We supply brake spares to garages and need a self-adjusting strut for the rear drum brakes of a small car. It sits between the two shoes, takes up lining wear and carries the handbrake's push from one shoe to the other.

1. Fit: each end seats on the edge of a shoe web 4 mm thick. At one end the handbrake lever, 2.5 mm thick, lies against the web. All these edges are rounded. Nothing else in the brake may be used as a support.
2. Length: the two seats are 99 mm apart with new linings and 106 mm apart with worn ones, brake released.
3. Room: 22 mm to either side of the strut's axis along the wheel's axle, 13 mm to either side radially, and 25 mm past each seat.
4. Handbrake: 2 kN in compression, with no permanent set and no change of setting.
5. Adjustment: steps of 0.05 mm or less. A step must be gained once braking opens the seats by 2 mm. The strut must follow an opening of 3 mm.
6. Closing: the shoe return springs can spare 50 N to close the strut.
7. Heat: the drum is cast iron, 200 mm across. Adjust normally up to 70 °C, but not above 120 °C, so that the brake does not bind after cooling. Peak 200 °C.
8. Life: one million brake applications among water, road salt and brake dust.
9. Mass: 120 g at most.
10. Service: one version for left and right wheels, delivered assembled, and set back by hand when linings are changed.
11. Volume: 200,000 a year.
12. Maker: a general metal-parts shop with presses, wire and strip forming, machining, casting, forging, moulding, welding, heat treatment and coating. Suppliers stock common and special metals, springs, fasteners and lubricants.

## Design

**What the brake asks**

The strut has two states. Released or with the handbrake on, it is a solid column under up to 2 kN. During braking it is unloaded, and only then may it grow. Heat adds a trap: from 20 to 200 °C the drum grows by 200 × 11e-6 × 180 = 0.40 mm, which an adjuster would take for wear.

**Decisions**

1. **A screw sets the length.** A toothed rack is simpler, but a 0.05 mm step needs teeth of 0.05 mm pitch, which brake dust would fill. An M8 × 1 thread has a lead angle of atan(1 / (π × 7.35)) = 2.5°. Greased steel, at a friction coefficient near 0.1, holds at almost 6°, so load cannot wind it back.

2. **A tube nut turns between two forks that cannot.** The fork rod screws into one end of the nut. The sliding fork's 8.4 mm stem runs in an 8.5 mm bore at the other end and has 4 mm of travel. Shut, the load runs from fork through a bracket's web, nut and thread to the rod. The seats can then stand from 98.2 mm apart, screwed home, to 107.2 mm. At that length the nut's whole 15 mm of thread is still engaged, about 1.9 diameters.

3. **32 teeth.** One turn gives 1 mm, so a tooth gives 0.031 mm. Twenty teeth would just meet the 0.05 mm limit, but on the 13.7 mm ratchet they would stand 2.15 mm apart, more than the pawl moves in a 2 mm opening. With 32 the pitch is 1.34 mm, which leaves some stroke for flex and play.

4. **One bowed leaf is both spring and pawl drive.** A coil spring round the stem would open the slide too, but a pawl would then need its own pivot and lever, and the brake offers no support for one. The leaf spans lugs on a sleeve and on the bracket. As the slide opens it flattens, and its crown moves toward the axis by roughly as much as the slide opens. The pawl grows from the crown and turns the nut. On release it is drawn back over the teeth while thread friction should hold the nut.

5. **The leaf is 12 × 0.35 mm, in stainless spring steel 301.** Its closing force is estimated at 21 N. At 0.5 mm thick it would be 21 × (0.5/0.35)³ = 61 N, over the limit. Shut, the crown stands about 9.5 mm above the line of thrust: 21 × 9.5 = 200 N·mm on a section modulus of 0.245 mm³ gives about 815 MPa. The corner at the pawl's root is worse, so it is blended with radii of 7 and 1 mm.

6. **The sleeve stays still while the nut turns in it.** It sits between a collar and a snap ring. Its 0.15 mm of play over 23.7 mm of length lets the heat strip's bar, 47 mm away, tilt by only 0.3 mm.

7. **A bimetal strip ties the slide when hot.** It could lift the pawl instead, but the pawl moves about 4.5 mm sideways as the slide works, and the strip would have to follow it. So a cross bar on the strip swings outward behind two hooks on the bracket. The strip is 0.7 mm TB 1577 A with 42 mm free: 28.5e-6 × 42² / (2 × 0.7) = 0.036 mm per kelvin. The gap of 2.2 mm and about 0.6 mm of play are used up 78 K above 20 °C, near 98 °C. The bar stands 0.9 mm behind the hooks, less than the slide needs to gain a tooth.

8. **Both fork heads are symmetrical about their middle plane.** Turned half a turn about its length, the same strut fits the other wheel. The rod's slot leaves a straight passage of 7.0 mm for 6.5 mm of web and lever. The other slot is 4.3 mm wide at its floor for the 4 mm web.

9. **Bored nut, flat heads, thin sheet.** A solid 13 mm bar of the strut's delivered length, 133 mm, would weigh 139 g by itself. The nut is bored through, the rod's head is 5 mm thick, and sleeve and bracket are 1 mm sheet.

**Making 200,000 a year**

- **Fork rod and sliding fork:** bolt steel 23MnB4, flattened in forging dies with 5° of draft. The slots are then cut square, and shank, thread and stem are turned last, so that tumbling cannot nick them. Zinc plated.
- **Tube nut:** cold-heading steel C10C, cold extruded, then bored and tapped. A ring broach passes over the tail and cuts all the teeth, so the tail is smaller than the tooth roots and a neck behind the collar lets the broach run out. Zinc plated, then given a bonded PTFE film 0.01 mm thick, which the tap allows for.
- **Sleeve and bracket:** sheet, DC01 for the sleeve and HC340LA for the bracket, pierced, blanked and folded, with reliefs at the folds. HC340LA springs back more, so its tools overbend. Zinc plated, the sleeve with the same film as the nut.
- **Bow spring:** blanked and formed from hard strip, with inside bends of at least four thicknesses, brushed edges and a stress relief.
- **Heat strip:** blanked from bimetal coil, high-expansion side toward the nut.
- **Bought:** snap ring DIN 471, 13 × 1, in stainless steel, bimetal coil, spring strip, PTFE lacquer and high-temperature grease.

**Putting it together**

1. Lay the heat strip over the sleeve's tabs and splay them.
2. Grease the sleeve's bore and front face and slide it over the nut's nose to the collar.
3. Push the snap ring over the tapered nose into its groove.
4. Grease the thread and screw in the rod, just short of its shoulder.
5. Thread the bracket on the sliding fork's stem, then fold its clips and tip round the head.
6. Grease the stem and push it into the nut, with the strip's tip between the bracket's ears.
7. Push the leaf onto both lugs with the pawl on the teeth, and pinch the lugs' prongs over its tongues. Keep the teeth dry.
8. Stroke the strut to see that it indexes one way, then reset it.

**Check against the brief**

1. Fit: met. Play is 0.5 mm at the rod and 0.3 mm at the sliding fork; only the two slots touch the brake.
2. Length: met, 98.2 to 107.2 mm for the 99 to 106 mm asked. The thread has no outward stop, so a strut used far past worn linings grows on. With 22 mm of thread the rod would leave the nut at about 120 mm, only 7 mm further out for each shoe. It has 34 mm, so it leaves at about 98.2 + 34 = 132 mm, or 13 mm further out for each shoe. A small car's lining and shoe rim are thinner than that together, so the drum stops the shoes first.
3. Room: met. The shut leaf reaches about 19.5 mm from the axis, of 22 mm. The pawl's top stands at 11.2 mm radially and lifts by no more than a tooth's height, so 11.2 + 0.7 = 11.9 mm, of 13 mm. The bracket reaches 19.3 mm past its seat, of 25 mm.
4. Handbrake: to be tested. The rod's 6.6 mm neck sees 2000/34.2 = 58 MPa, plus 2000 × 2/28.2 = 142 MPa if the lever bears 2 mm off the axis. The bracket's web is squeezed at about 175 MPa where the fork's head faces the nut's end. DC01 may yield from 140 MPa, so the bracket is of HC340LA, which yields from 340 MPa.
5. Adjustment: the step is met, 0.031 mm against 0.05 mm, and so is the opening, 4 mm against 3 mm. Gaining a tooth within 2 mm is to be tested: the estimate is 1.8 to 2.0 mm greased, but 2.1 to 2.4 mm on bare dry metal, a miss. Nut and sleeve therefore carry a bonded PTFE film under the grease, to keep friction near 0.1 once that has gone. This only brings back the 2.0 mm, with nothing in hand, so struts washed free of grease must be tested too; if they miss, the ratchet needs more teeth. A return from fully open can also drag the nut back by about a tooth, which loses a step just gained. This is still open: the pawl's drag must be worked out against the nut's friction, and the pawl made to press more lightly if the nut slips.
6. Closing: to be tested, estimated at 21 N.
7. Heat: to be tested. The lock is estimated to take hold between 80 and 105 °C over the tolerances. A strip held back while hot may see 300 MPa, which is high for lasting service, so its set point needs checking after a soak at 200 °C.
8. Life: to be tested. The pawl's root has almost no fatigue reserve, so its stress range must be worked out and its blend enlarged if that is too high. Corrosion needs a salt test. The snap ring's shallow groove lets it pass over the nut, but at the worst tolerances a ring of round wire may cam out of it at 26 N against a thrust of 21 N. That would free the sleeve inside the brake, so the ring is a flat DIN 471 one in stainless steel, at a higher price. It bears on π/4 × (13² − 12.4²) = 12 mm² of the groove's square wall, at under 2 MPa.
9. Mass: met, 111 g of the 120 g allowed.
10. Service: met. One version fits both wheels by half a turn, and it comes assembled. To reset it, lift the pawl and screw the rod home.
11. Volume: not shown yet. The processes suit 200,000 a year, but cycle times have to be worked out, and tooling is not costed.
12. Maker: met. The ring broach needs a tool of its own.

**To do next**

1. Hold the strut's release until the tests of points 4 to 8 are passed and the cycle times of point 11 are worked out.

design.py (build123d, millimetres) builds the pieces and their assembly, and ends with product, the parts list, where each made piece names the folder of its shop programs. Its other words: bodies: what moves as one, the first standing still; joins: how the copies of a body hold; joints: a tree, each at 0 in the pose drawn; after: joints that move first; holds_by: the pair that keeps a setting, or hand, or load; flexible: thin and springy; stops: copies that meet at the end of a range; followers: pushed along until they touch; springs: their two ends; order: each copy with the way it comes from, and how far; show: about six seconds of the product at work; stands: false if it is held, hung or bolted down; set: formed after fitting; comes_out: pulls right out; part_of: the larger machine; limbs: a latch, tab or flap that bends as part of its piece; yearly: how many are made in a year; spec: the ratings, loads, sizes and flows of such a product.

FILE: design.py
"""Self-adjusting strut for a rear drum brake, as delivered: thread all but home, slide open.
Thread, stem, the sleeve's bore and the snap ring's face run in high-temperature grease,
nut and sleeve with a bonded PTFE film under it; the teeth stay dry."""
from math import atan2, cos, degrees, radians, sin

from build123d import *


# Tube nut, in one piece with its ratchet teeth; x runs from its nose
NUT_D, NUT_L, EDGE = 13, 59.5, 0.3
NOSE_D, NOSE_L, NOSE_R = 11.4, 4.5, 12
COLLAR_D, COLLAR_X, COLLAR_END = 14.5, 39.5, 45.2
TEETH, TIP_D, ROOT_D, TEETH_X, TEETH_END = 32, 13.7, 12.3, 46.7, 51.5
TOOTH, TOOTH_LAND, GULLET_ANGLE = 360 / TEETH, 1.5, 104.7
TAIL_D = ROOT_D - 0.1  # the teeth's cutter passes over it
MARK_X, MARK_PITCH, MARK_W, MARK_D = 52.6, 3, 0.6, 11.6
THREAD_D, PITCH, TAPPED_L, MOUTH = 8, 1, 15.5, 0.4  # M8 x 1, right hand
GUIDE_D = 8.5  # it guides the stem, and has room for the rod's thread and its grease

# Snap ring DIN 471, 13 x 1, as it sits in its groove; x runs from its front
RING_X, RING_T = 14.5, 1
RING_GROOVE, GROOVE_W = 0.3, 1.1
RING_R = NUT_D / 2 - RING_GROOVE
RING_W, RING_SLIM, RING_GAP = 2, 1.2, 1.6  # it is widest opposite its gap
RING_LUG, RING_LUG_R, RING_LUG_HOLE, RING_LUG_ANGLE = 3.4, 1.8, 1.7, 19

# Fork rod; x runs from its shoulder
ROD_GAP, TAKE_UP = 0.5, 8.5
THREAD_L, RELIEF_D, RELIEF_L = 34, 6.6, 2  # so long that the drum stops the shoes before the rod can leave the nut
SHANK_D, SHANK_L = 11, 9.5
ROD_T, RAMP_X, RAMP_STEP, RAMP_END, ROD_SLOT_X = 5, -17.5, 0.2, -11.5, -29.7
ROD_ROWS = [(-SHANK_L, 13.1, 13), (-14, 13.8, 12.2), (-19, 16.2, 9.4), (-24, 18.6, 7.2), (-30, 19.4, 6.2), (-36, 19.2, 6), (-42, 18.6, 6)]  # x, width, height
ROD_FORK = [(0, -11, 0), (-41, -11, 0), (-41, -4.2, 1), (ROD_SLOT_X - 1, -2.6, 2), (ROD_SLOT_X - 1, 2.5, 2),
            (-39.2, 2.5, 1.2), (-39.2, 8, 2), (-36, 11, 0), (0, 11, 0)]  # x, y, radius
ROD_SLOT = [(-42, -5.3, 0), (ROD_SLOT_X, -3.4, 2), (ROD_SLOT_X, 4.9, 1.6), (-32.5, 4.9, 2), (-36.6, 3.3, 2.5),
            (-38.9, 5, 2), (-40, 8, 0), (-42, 8, 0)]  # for the shoe's web and the handbrake lever
DRAFT = 5

# Sliding fork; x runs from its shoulder
SLIDE = 4
STEM_D, STEM_L, STEM_LEAD = GUIDE_D - 0.1, 17, 0.8  # plating and the nut's film leave 0.05 of play
FORK_T, PAD_T, STOCK = 4.2, 8, 1
FORK_LEFT, FORK_RIGHT, SLOT_X, SHORT_PRONG, LONG_PRONG = 8.8, -6.5, 8, 17, 26.3
FORK = [(-STOCK, FORK_RIGHT, 2.5), (LONG_PRONG, FORK_RIGHT, 0.8), (LONG_PRONG, -1.8, 0.8), (SLOT_X + STOCK, -0.4, 0.8),
        (SLOT_X + STOCK, 2.3, 0.8), (SHORT_PRONG, 2.8, 0.8), (SHORT_PRONG, FORK_LEFT, 0.8), (-STOCK, FORK_LEFT, 3.5)]
FORK_SLOT = [(LONG_PRONG + 1, -4.2, 0), (LONG_PRONG - 0.5, -2.6, 1), (SLOT_X, -1.2, 0.8), (SLOT_X, 3.1, 0.8),
             (SHORT_PRONG - 0.5, 3.6, 1), (SHORT_PRONG + 1, 5.1, 0), (LONG_PRONG + 1, 5.1, 0)]  # for the other shoe's web
PAD = [(-0.6, -2.6, 0), (2, -2.6, 0.5), (2, -3.8, 0.5), (7.7, -3.8, 0.8), (7.7, 8.5, 0.8), (2.4, 8.5, 0.8), (2, 4, 1.2), (-0.6, 4, 0)]

# Sheet of sleeve and bracket, and the lug that each has for the bow spring
T, FOLD_R, CORNER_R = 1, 0.5, 1
FORK_X = NUT_L + SLIDE + T
SLEEVE_SEAT, BRACKET_SEAT, LUG_W = 8, 10.7, 4.6  # the bracket's arm stands further out than the sleeve's wall
EYE_W, EYE_H, PRONG_L = 1.6, 0.7, 1.9  # each lug ends in two prongs, pinched over the spring's tongue once it lies between them
PRONG_W, PINCH_AT, PINCH, PINCH_R = (LUG_W - EYE_W) / 2, 0.5, 30, 0.2

# Bow spring with its pawl; the origin lies midway between its seats
LEAF_X, LEAF_Y = 49.7, (SLEEVE_SEAT + BRACKET_SEAT) / 2
LEAF_T, LEAF_W = 0.35, 12
LEAF_R = 4 * LEAF_T  # the least that hard strip bears
SPAN, CROWN_L, BOW_R, BOW_ANGLE = 46, 8, 25, 20
TAIL_L, TAIL_ANGLE, LOOP_W = 4, 30, 6
TONGUE_L, TONGUE_W, TONGUE_TAPER, TONGUE_DIP = 6.5, EYE_W - 0.2, 2.2, 10  # it dips by half its swing, so it fills its eye both open and shut
LEAF_SLOT_X, LEAF_SLOT_W, LEAF_SLOT_L = SPAN / 2 + 0.1, 1.8, LUG_W + 0.2
LUG_X = LEAF_SLOT_X - LEAF_SLOT_W / 2 + T / 2 + 0.1
PAWL_W, PAWL_TOP, BLADE_ANGLE = 6, 11, 44
BLEND_X, BLEND_H, BLEND_R, PAWL_ROOT_R = 5.5, 1.4, 7, 1  # the leaf bends most where the pawl leaves it, and a tight corner there would crack
PAWL_R = 2 * LEAF_R  # its bends lie along the grain
PAWL_TIP = (-1.5 - LEAF_Y, 6.2)  # set further over the wheel, so that it still pushes along the rim when the shut slide has drawn it back
BLADE_W, BLADE_FLARE = 12.5, 2.6
BEAK_W, BEAK_L = 2.8, 2.5

# Sleeve; x runs from its front
SLEEVE_X, SLEEVE_L, SLEEVE_BORE = RING_X + RING_T, 23.7, NUT_D + 0.15  # close, or the spring's thrust cocks the heat strip away from the hooks
FLAT_Y, FLAT_ANGLE = 8.5, 54
LUG_ANGLE, LUG_NOTCH, SEAM_L = 45, 33, 0.9  # the seam lies under the heat strip
TAB_X, TAB_PITCH, TAB_W, TAB_SPLAY, TAB_L = 12.2, 8.4, 4, 35, 1.4
WINDOW_L, WINDOW_ANGLE, RELIEF = 6, 42, 0.8

# Bracket; x as on the sliding fork
WEB_D, WEB_HOLE, ARM_W, NARROW_W, CURL_L, PLAY = 12, STEM_D + 0.2, 7, 5, 2.2, 0.3
CLIP_X, CLIP_W, CLIP_Y = 2.5, 3.9, 4.8
EAR_X, EAR_END, EAR_Y, NOTCH_Y = 17.3, 23, -16.2, -13.4
HOOK_X, HOOK_END, HOOK_Y, UNDERCUT = 8.2, 12.2, -11.4, 0.5  # undercut, so that the spring's pull draws the hot bar in and not over

# Heat strip of thermostatic bimetal TB 1577 A (DIN 1715), high-expansion side toward the nut; x runs from midway between its slots
CURVATURE = 28.5e-6  # its specific curvature, per kelvin
STRIP_X, STRIP_T, STRIP_W, ROOT_W = SLEEVE_X + TAB_X, 0.7, 5, 9.5
ROOT_X, ROOT_END, ARM_X = -7.7, 7.8, 11.3
BAR_PLAY = 0.9  # behind the hooks when the slide is shut: more than the tolerances, less than one tooth's slide
BAR_X, BAR_L, BAR_W = FORK_X - SLIDE + HOOK_END + BAR_PLAY - STRIP_X, 2.5, 10.4
KICK_X, KICK_ANGLE, KICK_L = 54.5, 25, 2  # the tip between the ears
STRIP_SLOT_W, STRIP_SLOT_L = 1.7, TAB_W + 0.4
STRIP_SLOT_X = TAB_PITCH / 2 + T / 2 + 0.1 - STRIP_SLOT_W / 2

AXIS_Z = RING_R + RING_W


def sind(angle):
    return sin(radians(angle))


def cosd(angle):
    return cos(radians(angle))


# Bent sheet runs in legs: (straight length, then a turn to the left in degrees, its inside radius).
LEAF_MID, PAWL_MID, FOLD_MID, CORNER_MID = LEAF_R + LEAF_T / 2, PAWL_R + LEAF_T / 2, FOLD_R + T / 2, CORNER_R + T / 2

BOW_RADII = BOW_R + LEAF_R + LEAF_T
BOW_LEG = (SPAN / 2 - CROWN_L / 2 - BOW_RADII * sind(BOW_ANGLE)) / cosd(BOW_ANGLE)
CROWN_Y = LEAF_T / 2 + BOW_RADII * (1 - cosd(BOW_ANGLE)) + BOW_LEG * sind(BOW_ANGLE)
LOOP_X = SPAN / 2 + TAIL_L * cosd(TAIL_ANGLE)
TONGUE_Y = LEAF_T / 2 + 2 * LEAF_MID + TAIL_L * sind(TAIL_ANGLE)
LOOP_Y = TONGUE_Y - LEAF_MID * (1 + cosd(TAIL_ANGLE))
LEAF_LEGS = [(CROWN_L / 2, -BOW_ANGLE, BOW_R), (BOW_LEG, BOW_ANGLE + TAIL_ANGLE, LEAF_R), (TAIL_L, 180 - TAIL_ANGLE + TONGUE_DIP, LEAF_R)]
TONGUE_ROOT = (LOOP_X - LEAF_MID * sind(TONGUE_DIP), TONGUE_Y - LEAF_MID * (1 - cosd(TONGUE_DIP)))
LUG_H = TONGUE_ROOT[1] - (TONGUE_ROOT[0] - LUG_X) * sind(TONGUE_DIP) / cosd(TONGUE_DIP) - EYE_H / 2  # from the seat to the eye
PRONG_LEGS = [(PINCH_AT, PINCH, PINCH_R), (PRONG_L - PINCH_AT - radians(PINCH) * (PINCH_R + PRONG_W / 2), 0, 0)]
LEAF_LEAN = degrees(atan2(BRACKET_SEAT - SLEEVE_SEAT, SPAN))
TONGUE = [(0, LOOP_W / 2, 0), (TONGUE_TAPER, TONGUE_W / 2, 0.6), (TONGUE_L, TONGUE_W / 2, 0.4)]
BLADE_L = (PAWL_TOP - PAWL_TIP[1] - PAWL_MID * (1 - cosd(BLADE_ANGLE))) / sind(BLADE_ANGLE)
PAWL_REACH = CROWN_Y - PAWL_TIP[0] - BLADE_L * cosd(BLADE_ANGLE) - PAWL_MID * (1 + sind(BLADE_ANGLE))
PAWL_LEGS = [(PAWL_TOP - PAWL_MID, 90, PAWL_R), (PAWL_REACH, BLADE_ANGLE, PAWL_R)]
PAWL_ROOT = [(PAWL_W / 2, LEAF_W / 2 + BLEND_H, PAWL_ROOT_R), (BLEND_X, LEAF_W / 2, BLEND_R)]
BLADE = [(0, BEAK_W / 2, 0.2), (BEAK_L, BEAK_W / 2, 0.3), (BEAK_L, BLADE_W / 2, 0.3), (BLADE_L - BLADE_FLARE, BLADE_W / 2, 0.6), (BLADE_L, PAWL_W / 2, 0)]

SHELL_R, FLAT_MID = SLEEVE_BORE / 2 + T / 2, FLAT_Y - T / 2
FLAT_HALF = (SHELL_R - CORNER_MID - (FLAT_MID - CORNER_MID) * cosd(FLAT_ANGLE)) / sind(FLAT_ANGLE)
SLOPE_L = (FLAT_MID - CORNER_MID) * sind(FLAT_ANGLE) - FLAT_HALF * cosd(FLAT_ANGLE)
LUG_HALF = (SHELL_R - CORNER_MID) * sind(LUG_ANGLE / 2) / cosd(LUG_ANGLE / 2)
WRAP = 180 - LUG_ANGLE - FLAT_ANGLE
UPPER_LEGS = [(LUG_HALF, LUG_ANGLE, CORNER_R), (LUG_HALF, WRAP, SLEEVE_BORE / 2), (SLOPE_L, FLAT_ANGLE, CORNER_R), (FLAT_HALF + TAB_W / 2, 0, 0)]
LOWER_LEGS = [(LUG_HALF, -LUG_ANGLE, CORNER_R), (LUG_HALF, -WRAP, SLEEVE_BORE / 2), (SLOPE_L + SEAM_L, 0, 0)]
SLEEVE_LUG_X = LEAF_X - LUG_X - SLEEVE_X
LUG_ROOT_X = SLEEVE_LUG_X + FOLD_MID + RELIEF
LUG_LEGS = [(RELIEF, -90, FOLD_R)]
SLEEVE_LUG = [(SHELL_R + FOLD_MID, LUG_W / 2, 0), (SLEEVE_SEAT + LUG_H, LUG_W / 2, 0)]
TAB_ROOT = TAB_PITCH / 2 - FOLD_MID - RELIEF
TAB_LEGS = [(RELIEF, -90, FOLD_R), (0, TAB_SPLAY, 0.2), (TAB_L, 0, 0)]

LONG_Y, SHORT_Y = FORK_RIGHT - PLAY - T / 2, FORK_LEFT + PLAY + T / 2
BRACKET_LUG_X = LEAF_X + LUG_X - FORK_X
LONG_LEGS = [(-LONG_Y - CORNER_MID, 90, CORNER_R), (LONG_PRONG - CORNER_R - FOLD_R, 90, FOLD_R), (CURL_L, 0, 0)]
SHORT_LEGS = [(SHORT_Y - CORNER_MID, -90, CORNER_R), (BRACKET_LUG_X - CORNER_R - FOLD_MID, 90, FOLD_R)]
BRACKET_LUG = [(SHORT_Y + FOLD_MID, ARM_W / 2, 0), (BRACKET_SEAT, ARM_W / 2, 0), (BRACKET_SEAT, LUG_W / 2, 0), (BRACKET_SEAT + LUG_H, LUG_W / 2, 0)]
CLIP_LEGS = [(0, 90, FOLD_R), (SHORT_Y - FOLD_MID - CLIP_Y, 0, 0)]
NARROW_X = EAR_X - 1.2 * T
EAR = [(EAR_X, LONG_Y - FOLD_MID, 0), (EAR_X, NOTCH_Y, 0.8), (HOOK_END - UNDERCUT, NOTCH_Y, 0.5), (HOOK_END, HOOK_Y, 0.3),
       (HOOK_X, HOOK_Y, 0.6), (HOOK_X, EAR_Y, 2), (EAR_END, EAR_Y, 2), (EAR_END, LONG_Y - FOLD_MID, 0)]

STRIP_LEGS = [(KICK_X - ROOT_X, -KICK_ANGLE, 8 * STRIP_T), (KICK_L, 0, 0)]
STRIP = [(ROOT_X, ROOT_W / 2, 0.5), (ROOT_END, ROOT_W / 2, 3), (ARM_X, STRIP_W / 2, 3),
         (BAR_X, STRIP_W / 2, 0.4), (BAR_X, BAR_W / 2, 0.5), (BAR_X + BAR_L, BAR_W / 2, 0.5), (BAR_X + BAR_L, STRIP_W / 2, 0.4)]


def outline(corners):
    """A face through corners (x, y, radius)."""
    with BuildSketch() as face:
        with BuildLine():
            Polyline([corner[:2] for corner in corners], close=True)
        make_face()
        for x, y, radius in corners:
            if radius:
                fillet(face.vertices().sort_by_distance((x, y, 0))[0], radius)
    return face.sketch


def both_sides(half):
    """The corners of an outline that is symmetric about x."""
    return half + [(x, -y, radius) for x, y, radius in reversed(half)]


def band(start, heading, legs, thickness=T):
    """The section of bent sheet whose middle line leaves start at heading."""
    with BuildSketch() as section:
        with BuildLine():
            for straight, turn, radius in legs:
                if straight:
                    start = PolarLine(start, straight, heading) @ 1
                if turn:
                    start = JernArc(start, (cosd(heading), sind(heading)), radius + thickness / 2, turn) @ 1
                    heading += turn
        trace(line_width=thickness)
    return section.sketch


def sector(first, last):
    """A wedge from the axis between two angles."""
    return outline([(0, 0, 0), *[(NUT_D * cosd(a), NUT_D * sind(a), 0) for a in (first, last)]])


def lug_face(half, seat, prong_legs):
    """A lug for the bow spring, with the two prongs that close to an eye round its tongue."""
    with BuildSketch() as face:
        add(band((seat + LUG_H, -(EYE_W + PRONG_W) / 2), 0, prong_legs, PRONG_W))
        mirror(about=Plane.XZ)
        add(outline(both_sides(half)))
    return face.sketch


def rod_head():
    """As forged, with stock in its slot."""
    with BuildPart() as head:
        for x, width, height in ROD_ROWS:
            with BuildSketch(Plane.YZ.offset(x)):
                SlotOverall(width, height)
        loft()
        with BuildSketch(Plane.XZ):  # flats and ramps
            add(outline(both_sides([(ROD_ROWS[-1][0], ROD_T / 2, 0), (RAMP_X - 4 * RAMP_STEP, ROD_T / 2, 0), (RAMP_X - 3 * RAMP_STEP, ROD_T / 2 + RAMP_STEP, 0),
                                    (RAMP_X, ROD_T / 2 + RAMP_STEP, 1.5), (RAMP_END, COLLAR_D / 2 - EDGE, 0), (0, COLLAR_D / 2, 0)])))
        extrude(amount=NUT_D, both=True, mode=Mode.INTERSECT)
        with BuildPart(mode=Mode.INTERSECT):
            extrude(outline(ROD_FORK), COLLAR_D / 2 - 0.5, dir=(0, 0, 1), taper=DRAFT)
            mirror(about=Plane.XY)
    return head.part


def make_fork_rod():
    crest, root = THREAD_D / 2, RELIEF_D / 2
    with BuildPart() as rod:
        add(rod_head())
        extrude(outline(ROD_SLOT), ROD_T, both=True, mode=Mode.SUBTRACT)
        with BuildSketch():
            Polygon((-SHANK_L, 0), (THREAD_L, 0), (THREAD_L, root), (THREAD_L - crest + root, crest), (RELIEF_L + crest - root, crest), (RELIEF_L, root),
                    (0, root), (0, SHANK_D / 2 - EDGE), (-EDGE, SHANK_D / 2), (-SHANK_L, SHANK_D / 2), align=None)
        revolve(axis=Axis.X)
    return rod.part


def saw_teeth():
    """The corners of the ratchet; the steep flanks face the pawl."""
    flank = ((TIP_D, TOOTH_LAND - TOOTH), (ROOT_D, 0), (TIP_D, 0))
    return [(d / 2 * cosd(GULLET_ANGLE + k * TOOTH + a), d / 2 * sind(GULLET_ANGLE + k * TOOTH + a)) for k in range(TEETH) for d, a in flank]


def make_tube_nut():
    thread, guide, body, collar, tail = THREAD_D / 2, GUIDE_D / 2, NUT_D / 2, COLLAR_D / 2, TAIL_D / 2
    with BuildPart() as nut:
        with BuildSketch(Plane.YZ.offset(TEETH_X)):
            Polygon(saw_teeth(), align=None)
            Circle(guide, mode=Mode.SUBTRACT)
        extrude(amount=TEETH_END - TEETH_X)
        with BuildSketch():
            add(outline([(0, thread + MOUTH, 0), (MOUTH, thread, 0), (TAPPED_L, thread, 0), (TAPPED_L, guide, 0), (NUT_L - MOUTH, guide, 0), (NUT_L, guide + MOUTH, 0),
                         (NUT_L, tail - EDGE, 0), (NUT_L - EDGE, tail, 0), (COLLAR_END, tail, 0), (COLLAR_END, collar - EDGE, 0), (COLLAR_END - EDGE, collar, 0),
                         (COLLAR_X + EDGE, collar, 0), (COLLAR_X, collar - EDGE, 0), (COLLAR_X, body, 0), (NOSE_L, body, NOSE_R), (0, NOSE_D / 2, 0)]))
            with Locations((RING_X, RING_R)):
                Rectangle(GROOVE_W, 1, align=Align.MIN, mode=Mode.SUBTRACT)
            with Locations((MARK_X, MARK_D / 2), (MARK_X + MARK_PITCH, MARK_D / 2)):
                Rectangle(MARK_W, 1, align=Align.MIN, mode=Mode.SUBTRACT)
        revolve(axis=Axis.X)
    return nut.part


def make_snap_ring():
    reach = RING_R + RING_LUG - RING_LUG_R
    lugs = [(side * reach * sind(RING_LUG_ANGLE), reach * cosd(RING_LUG_ANGLE)) for side in (-1, 1)]
    with BuildPart() as ring:
        with BuildSketch(Plane.YZ):
            with Locations((0, (RING_SLIM - RING_W) / 2)):
                Circle(RING_R + (RING_SLIM + RING_W) / 2)
            with Locations(*lugs):
                Circle(RING_LUG_R)
            Circle(RING_R, mode=Mode.SUBTRACT)
            with Locations((0, RING_R)):
                Rectangle(RING_GAP, 2 * RING_LUG, mode=Mode.SUBTRACT)
            with Locations(*lugs):
                Circle(RING_LUG_HOLE / 2, mode=Mode.SUBTRACT)
        extrude(amount=RING_T)
    return ring.part


def fork_head():
    """As forged, with stock on its shoulder and in its slot."""
    with BuildPart() as head:
        extrude(outline(FORK), FORK_T / 2, dir=(0, 0, 1), taper=DRAFT)
        extrude(outline(PAD), PAD_T / 2, dir=(0, 0, 1), taper=DRAFT)
        mirror(about=Plane.XY)
    return head.part


def make_sliding_fork():
    with BuildPart() as fork:
        add(fork_head())
        split(bisect_by=Plane.YZ)
        extrude(outline(FORK_SLOT), PAD_T, both=True, mode=Mode.SUBTRACT)
        with BuildSketch(Plane.YZ):
            Circle(STEM_D / 2)
        extrude(amount=-STEM_L)
        chamfer(fork.edges().sort_by(Axis.X)[0], STEM_LEAD)
    return fork.part


def make_sleeve(tab_legs=TAB_LEGS, prong_legs=PRONG_LEGS):
    with BuildPart() as sleeve:
        with BuildSketch(Plane.YZ):
            add(band((SHELL_R, 0), 90, UPPER_LEGS))
            add(band((SHELL_R, 0), -90, LOWER_LEGS))
        extrude(amount=SLEEVE_L)
        for x in (TAB_X + TAB_ROOT, TAB_X - TAB_ROOT - WINDOW_L):  # windows
            with BuildSketch(Plane.YZ.offset(x)):
                add(sector(180 - WINDOW_ANGLE, 180 + WINDOW_ANGLE))
            extrude(amount=WINDOW_L, mode=Mode.SUBTRACT)
        with BuildSketch(Plane.XY.shift_origin((TAB_X, 0, 0))):  # tabs, splayed over the heat strip
            add(band((TAB_ROOT, -FLAT_MID), 0, tab_legs))
            mirror(about=Plane.YZ)
        extrude(amount=TAB_W / 2, both=True)
        with BuildSketch(Plane.YZ):  # the lug is cut from here
            add(sector(-LUG_NOTCH, LUG_NOTCH))
        extrude(amount=LUG_ROOT_X, mode=Mode.SUBTRACT)
        with BuildSketch():
            add(band((LUG_ROOT_X, SHELL_R), 180, LUG_LEGS))
        extrude(amount=LUG_W / 2, both=True)
        with BuildSketch(Plane.YZ.offset(SLEEVE_LUG_X)):
            add(lug_face(SLEEVE_LUG, SLEEVE_SEAT, prong_legs))
        extrude(amount=T / 2, both=True)
    return sleeve.part

def make_heat_strip():
    with BuildPart() as strip:
        with BuildSketch():
            add(band((ROOT_X, -STRIP_T / 2), 0, STRIP_LEGS, STRIP_T))
        extrude(amount=BAR_W, both=True)
        with BuildSketch(Plane.XZ):
            add(outline(both_sides([*STRIP, (KICK_X + 3 * KICK_L, STRIP_W / 2, 0)])))
            with GridLocations(2 * STRIP_SLOT_X, 0, 2, 1):
                RectangleRounded(STRIP_SLOT_W, STRIP_SLOT_L, 0.3, mode=Mode.SUBTRACT)
        extrude(amount=BAR_W, both=True, mode=Mode.INTERSECT)
    return strip.part

def make_bracket(long_legs=LONG_LEGS, clip_legs=CLIP_LEGS, prong_legs=PRONG_LEGS):
    with BuildPart() as bracket:
        with BuildSketch():  # both arms; the long one curls round the long prong
            add(band((-T / 2, 0), -90, long_legs))
            add(band((-T / 2, 0), 90, SHORT_LEGS))
        extrude(amount=ARM_W / 2, both=True)
        with BuildSketch(Plane.YZ):  # web
            Circle(WEB_D / 2)
        extrude(amount=-T)
        with BuildSketch(Plane.YZ):
            Circle(WEB_HOLE / 2)
        extrude(amount=-T, mode=Mode.SUBTRACT)
        with BuildSketch(Plane.YZ.offset(BRACKET_LUG_X)):
            add(lug_face(BRACKET_LUG, BRACKET_SEAT, prong_legs))
        extrude(amount=T / 2, both=True)
        split(bisect_by=Plane.XY)
        with Locations((NARROW_X, 0, NARROW_W / 2)):  # the long arm narrows ahead of the ears
            Box(LONG_PRONG, -2 * EAR_Y, ARM_W, align=(Align.MIN, Align.CENTER, Align.MIN), mode=Mode.SUBTRACT)
        with BuildSketch(Plane.YZ.offset(EAR_X)):  # hooked ear
            add(band((LONG_Y, NARROW_W / 2), 90, [(0, 90, FOLD_R)]))
        extrude(amount=EAR_END - EAR_X)
        with BuildSketch(Plane.XY.offset(NARROW_W / 2 + FOLD_R)):
            add(outline(EAR))
        extrude(amount=T, dir=(0, 0, 1))
        with BuildSketch(Plane.YZ.offset(CLIP_X)):  # clip over the fork's pad
            add(band((SHORT_Y, ARM_W / 2), 90, clip_legs))
        extrude(amount=CLIP_W, dir=(1, 0, 0))
        mirror(about=Plane.XY)
    return bracket.part


def make_bow_spring():
    with BuildPart() as spring:
        with BuildSketch():
            add(band((0, CROWN_Y), 0, LEAF_LEGS, LEAF_T))
        extrude(amount=PAWL_TOP - PAWL_MID, both=True)
        with BuildSketch(Plane.XZ):  # its upper edge blends into the pawl
            add(outline([(0, -LEAF_W / 2, 0), (0, PAWL_TOP, 0), (PAWL_W / 2, PAWL_TOP, 0), *PAWL_ROOT, (SPAN, LEAF_W / 2, 0), (SPAN, -LEAF_W / 2, 0)]))
        extrude(amount=LEAF_W, both=True, mode=Mode.INTERSECT)
        with BuildSketch(Plane.YZ.offset(LOOP_X)):  # the loop narrows toward the tongue
            add(outline([(LOOP_Y, LEAF_W / 2, 0), (TONGUE_Y, LOOP_W / 2, 0), (TONGUE_Y + 1, LOOP_W / 2, 0), (TONGUE_Y + 1, LEAF_W / 2, 0)]))
            mirror(about=Plane.XZ)
        extrude(amount=2 * LEAF_MID, both=True, mode=Mode.SUBTRACT)
        with BuildSketch(Plane((*TONGUE_ROOT, 0), (-cosd(TONGUE_DIP), -sind(TONGUE_DIP), 0), (-sind(TONGUE_DIP), cosd(TONGUE_DIP), 0))):
            add(outline(both_sides(TONGUE)))
        extrude(amount=LEAF_T / 2, both=True)
        with Locations((LEAF_SLOT_X, 0)):
            Box(LEAF_SLOT_W, 2, LEAF_SLOT_L, mode=Mode.SUBTRACT)
        mirror(about=Plane.YZ)
        with BuildSketch(Plane.YZ):  # pawl
            add(band((CROWN_Y, 0), 90, PAWL_LEGS, LEAF_T))
        extrude(amount=PAWL_W / 2, both=True)
        with BuildSketch(Plane((0, *PAWL_TIP), (0, cosd(BLADE_ANGLE), sind(BLADE_ANGLE)), (0, -sind(BLADE_ANGLE), cosd(BLADE_ANGLE)))):
            add(outline(both_sides(BLADE)))
        extrude(amount=LEAF_T / 2, both=True)
    return spring.part


if __name__ == "__main__":
    assembly = Compound(children=[
        Location((SLEEVE_X, 0, AXIS_Z)) * make_sleeve(),  # Sleeve-1
        Location((STRIP_X, -FLAT_Y, AXIS_Z)) * make_heat_strip(),  # Heat strip-1
        Location((0, 0, AXIS_Z)) * make_tube_nut(),  # Tube nut-1
        Location((RING_X, 0, AXIS_Z)) * make_snap_ring(),  # Snap ring-1
        Location((-ROD_GAP, 0, AXIS_Z)) * make_fork_rod(),  # Fork rod-1
        Location((FORK_X, 0, AXIS_Z)) * make_sliding_fork(),  # Sliding fork-1
        Location((FORK_X, 0, AXIS_Z)) * make_bracket(),  # Bracket-1
        Location((LEAF_X, LEAF_Y, AXIS_Z), (0, 0, LEAF_LEAN)) * make_bow_spring(),  # Bow spring-1
    ])

HOME, WORN, OFF = (360 * length / PITCH for length in (-ROD_GAP, TAKE_UP, THREAD_L))
STROKE = 2  # the slide opens so far before the pawl has turned the nut by a tooth
HOT = degrees((-NOTCH_Y - FLAT_Y - STRIP_T) / (BAR_X + BAR_L - ROOT_END))
HANDBRAKE = 2000  # newtons; it comes on the shut slide, from the fork's shoulder through the bracket's web, not on the open one as drawn
product = {
    "name": "Self-adjusting drum brake strut",
    "yearly": 200000,
    "part_of": "rear drum brake",
    "stands": False,
    "pieces": {
        "Fork rod": {"folder": "fork_rod", "material": "bolt steel 23MnB4", "finish": "zinc steel",
                     "threads": [{"male": True, "d": THREAD_D, "pitch": PITCH, "from": [RELIEF_L, 0, 0], "to": [THREAD_L, 0, 0]}]},
        "Tube nut": {"folder": "tube_nut", "material": "cold-heading steel C10C", "finish": "zinc steel",
                     "threads": [{"male": False, "d": THREAD_D, "pitch": PITCH, "from": [0, 0, 0], "to": [TAPPED_L, 0, 0]}]},
        "Snap ring": {"folder": "snap_ring", "material": "stainless spring steel 301", "finish": "stainless steel"},  # bought to DIN 471
        "Sleeve": {"folder": "sleeve", "material": "steel DC01", "finish": "zinc steel", "set": True},
        "Heat strip": {"folder": "heat_strip", "material": "stainless spring steel 301", "finish": "stainless steel"},  # its true stock is bimetal TB 1577 A, which is stamped like this grade
        "Sliding fork": {"folder": "sliding_fork", "material": "bolt steel 23MnB4", "finish": "zinc steel"},
        "Bracket": {"folder": "bracket", "material": "steel DC01", "finish": "zinc steel", "set": True},  # its true stock is the stronger HC340LA, which is stamped like this grade
        "Bow spring": {"folder": "bow_spring", "material": "stainless spring steel 301", "finish": "bronze", "flexible": True},  # bare stainless, tinted by its stress relief
    },
    "bodies": {"sleeve": ["Sleeve-1", "Heat strip-1"], "nut": ["Tube nut-1", "Snap ring-1"], "rod": ["Fork rod-1"], "fork": ["Sliding fork-1", "Bracket-1"]},
    "joins": [["Sleeve-1", "Heat strip-1", "stake"], ["Snap ring-1", "Tube nut-1", "snap"],
              ["Bracket-1", "Sliding fork-1", "stake"]],  # its clips and its tip are folded round the head, not upset
    "joints": [
        {"name": "slide", "type": "slide", "on": "sleeve", "moves": "fork", "at": [NUT_L, 0, AXIS_Z], "axis": [-1, 0, 0], "range": [0, SLIDE]},
        # The opening slide drives it through leaf and pawl, a tooth for each STROKE; friction under the bowed leaf's thrust holds it while the pawl returns
        {"name": "ratchet", "type": "hinge", "on": "sleeve", "moves": "nut", "at": [STRIP_X, 0, AXIS_Z], "axis": [1, 0, 0], "holds_by": ["pawl", "Tube nut-1"]},
        # In the brake the shoe keeps the rod from turning, so this joint turns as far as the ratchet does
        {"name": "take-up", "type": "screw", "on": "nut", "moves": "rod", "at": [0, 0, AXIS_Z], "axis": [-1, 0, 0], "pitch": PITCH, "range": [HOME, OFF], "comes_out": True},
    ],
    "limbs": [
        # Heat curls the whole arm, and its bar then keeps the slide from opening
        {"name": "heat lock", "of": "Heat strip-1", "box": [[ROOT_END, -BAR_W, -BAR_W], [KICK_X + 3 * KICK_L, 1, BAR_W]],
         "at": [STRIP_X + ROOT_END, -FLAT_Y, AXIS_Z], "axis": [0, 0, -1], "range": [0, HOT], "after": {"slide": SLIDE}},
        # Only its lift over the teeth; as the slide shuts, the leaf's crown also carries it 4.5 outward and 2 toward the collar
        {"name": "pawl", "of": "Bow spring-1", "box": [[-BLADE_W, PAWL_TIP[0] - 1, LEAF_W / 2 + 0.02], [BLADE_W, CROWN_Y - PAWL_MID, PAWL_TOP + 1]],
         "at": [LEAF_X, LEAF_Y + CROWN_Y - PAWL_MID, AXIS_Z + PAWL_TOP], "axis": [-1, 0, 0], "range": [0, 4]},
    ],
    "followers": [{"joint": "pawl", "between": ["pawl", "Tube nut-1"], "toward": -1}],
    "stops": [{"joint": "slide", "at": SLIDE, "between": ["Bracket-1", "Tube nut-1"]},
              {"joint": "take-up", "at": HOME, "between": ["Fork rod-1", "Tube nut-1"]}],
    "springs": [{"copy": "Bow spring-1", "from": ["sleeve", [LEAF_X - LUG_X, SLEEVE_SEAT, AXIS_Z]], "to": ["fork", [LEAF_X + LUG_X, BRACKET_SEAT, AXIS_Z]]}],
    "order": [
        {"put": ["Tube nut-1"]},
        {"group": "sleeve", "steps": [{"put": ["Sleeve-1"]}, {"put": ["Heat strip-1"], "from": [0, -1, 0], "travel": 10}]},
        {"put": ["@sleeve"], "from": [-1, 0, 0], "travel": 90},  # greased in its bore
        {"put": ["Snap ring-1"], "from": [-1, 0, 0], "travel": 20},  # greased where the sleeve bears on it
        {"put": ["Fork rod-1"], "from": [-1, 0, 0], "travel": 42},  # greased
        {"group": "fork", "steps": [{"put": ["Bracket-1"]}, {"put": ["Sliding fork-1"], "from": [1, 0, 0], "travel": 55}]},
        {"put": ["@fork"], "from": [1, 0, 0], "travel": 45},  # greased
        {"put": ["Bow spring-1"], "from": [0, 1, 0], "travel": 25},  # its slots go over the lugs and its tongues between the open prongs, which are then pinched
    ],
    "show": [
        {"move": {"slide": SLIDE}, "seconds": 0.6},  # the shoes return: the leaf bows and draws the pawl back
        {"move": {"slide": SLIDE - STROKE, "ratchet": TOOTH, "take-up": TOOTH}, "seconds": 0.6},  # braking: the pawl turns the nut
        {"move": {"slide": SLIDE}, "seconds": 0.6},
        {"move": {"slide": SLIDE - STROKE, "ratchet": 2 * TOOTH, "take-up": 2 * TOOTH}, "seconds": 0.6},
        {"move": {"ratchet": WORN, "take-up": WORN}, "seconds": 2.2, "steady": True},
        {"move": {"slide": SLIDE}, "seconds": 0.5},
        {"move": {"heat lock": HOT}, "seconds": 0.6},  # a hot drum: the bar goes behind the hooks
        {"move": {"heat lock": 0}, "seconds": 0.5},
    ],
    "spec": {"size": [140, None, None], "grams": 111,
             "loads": [{"on": "Fork rod-1", "newtons": HANDBRAKE, "way": [1, 0, 0], "at": [ROD_SLOT_X - ROD_GAP, 0, AXIS_Z]},
                       {"on": "Sliding fork-1", "newtons": HANDBRAKE, "way": [-1, 0, 0], "at": [FORK_X + SLOT_X, 0, AXIS_Z]}]},
}
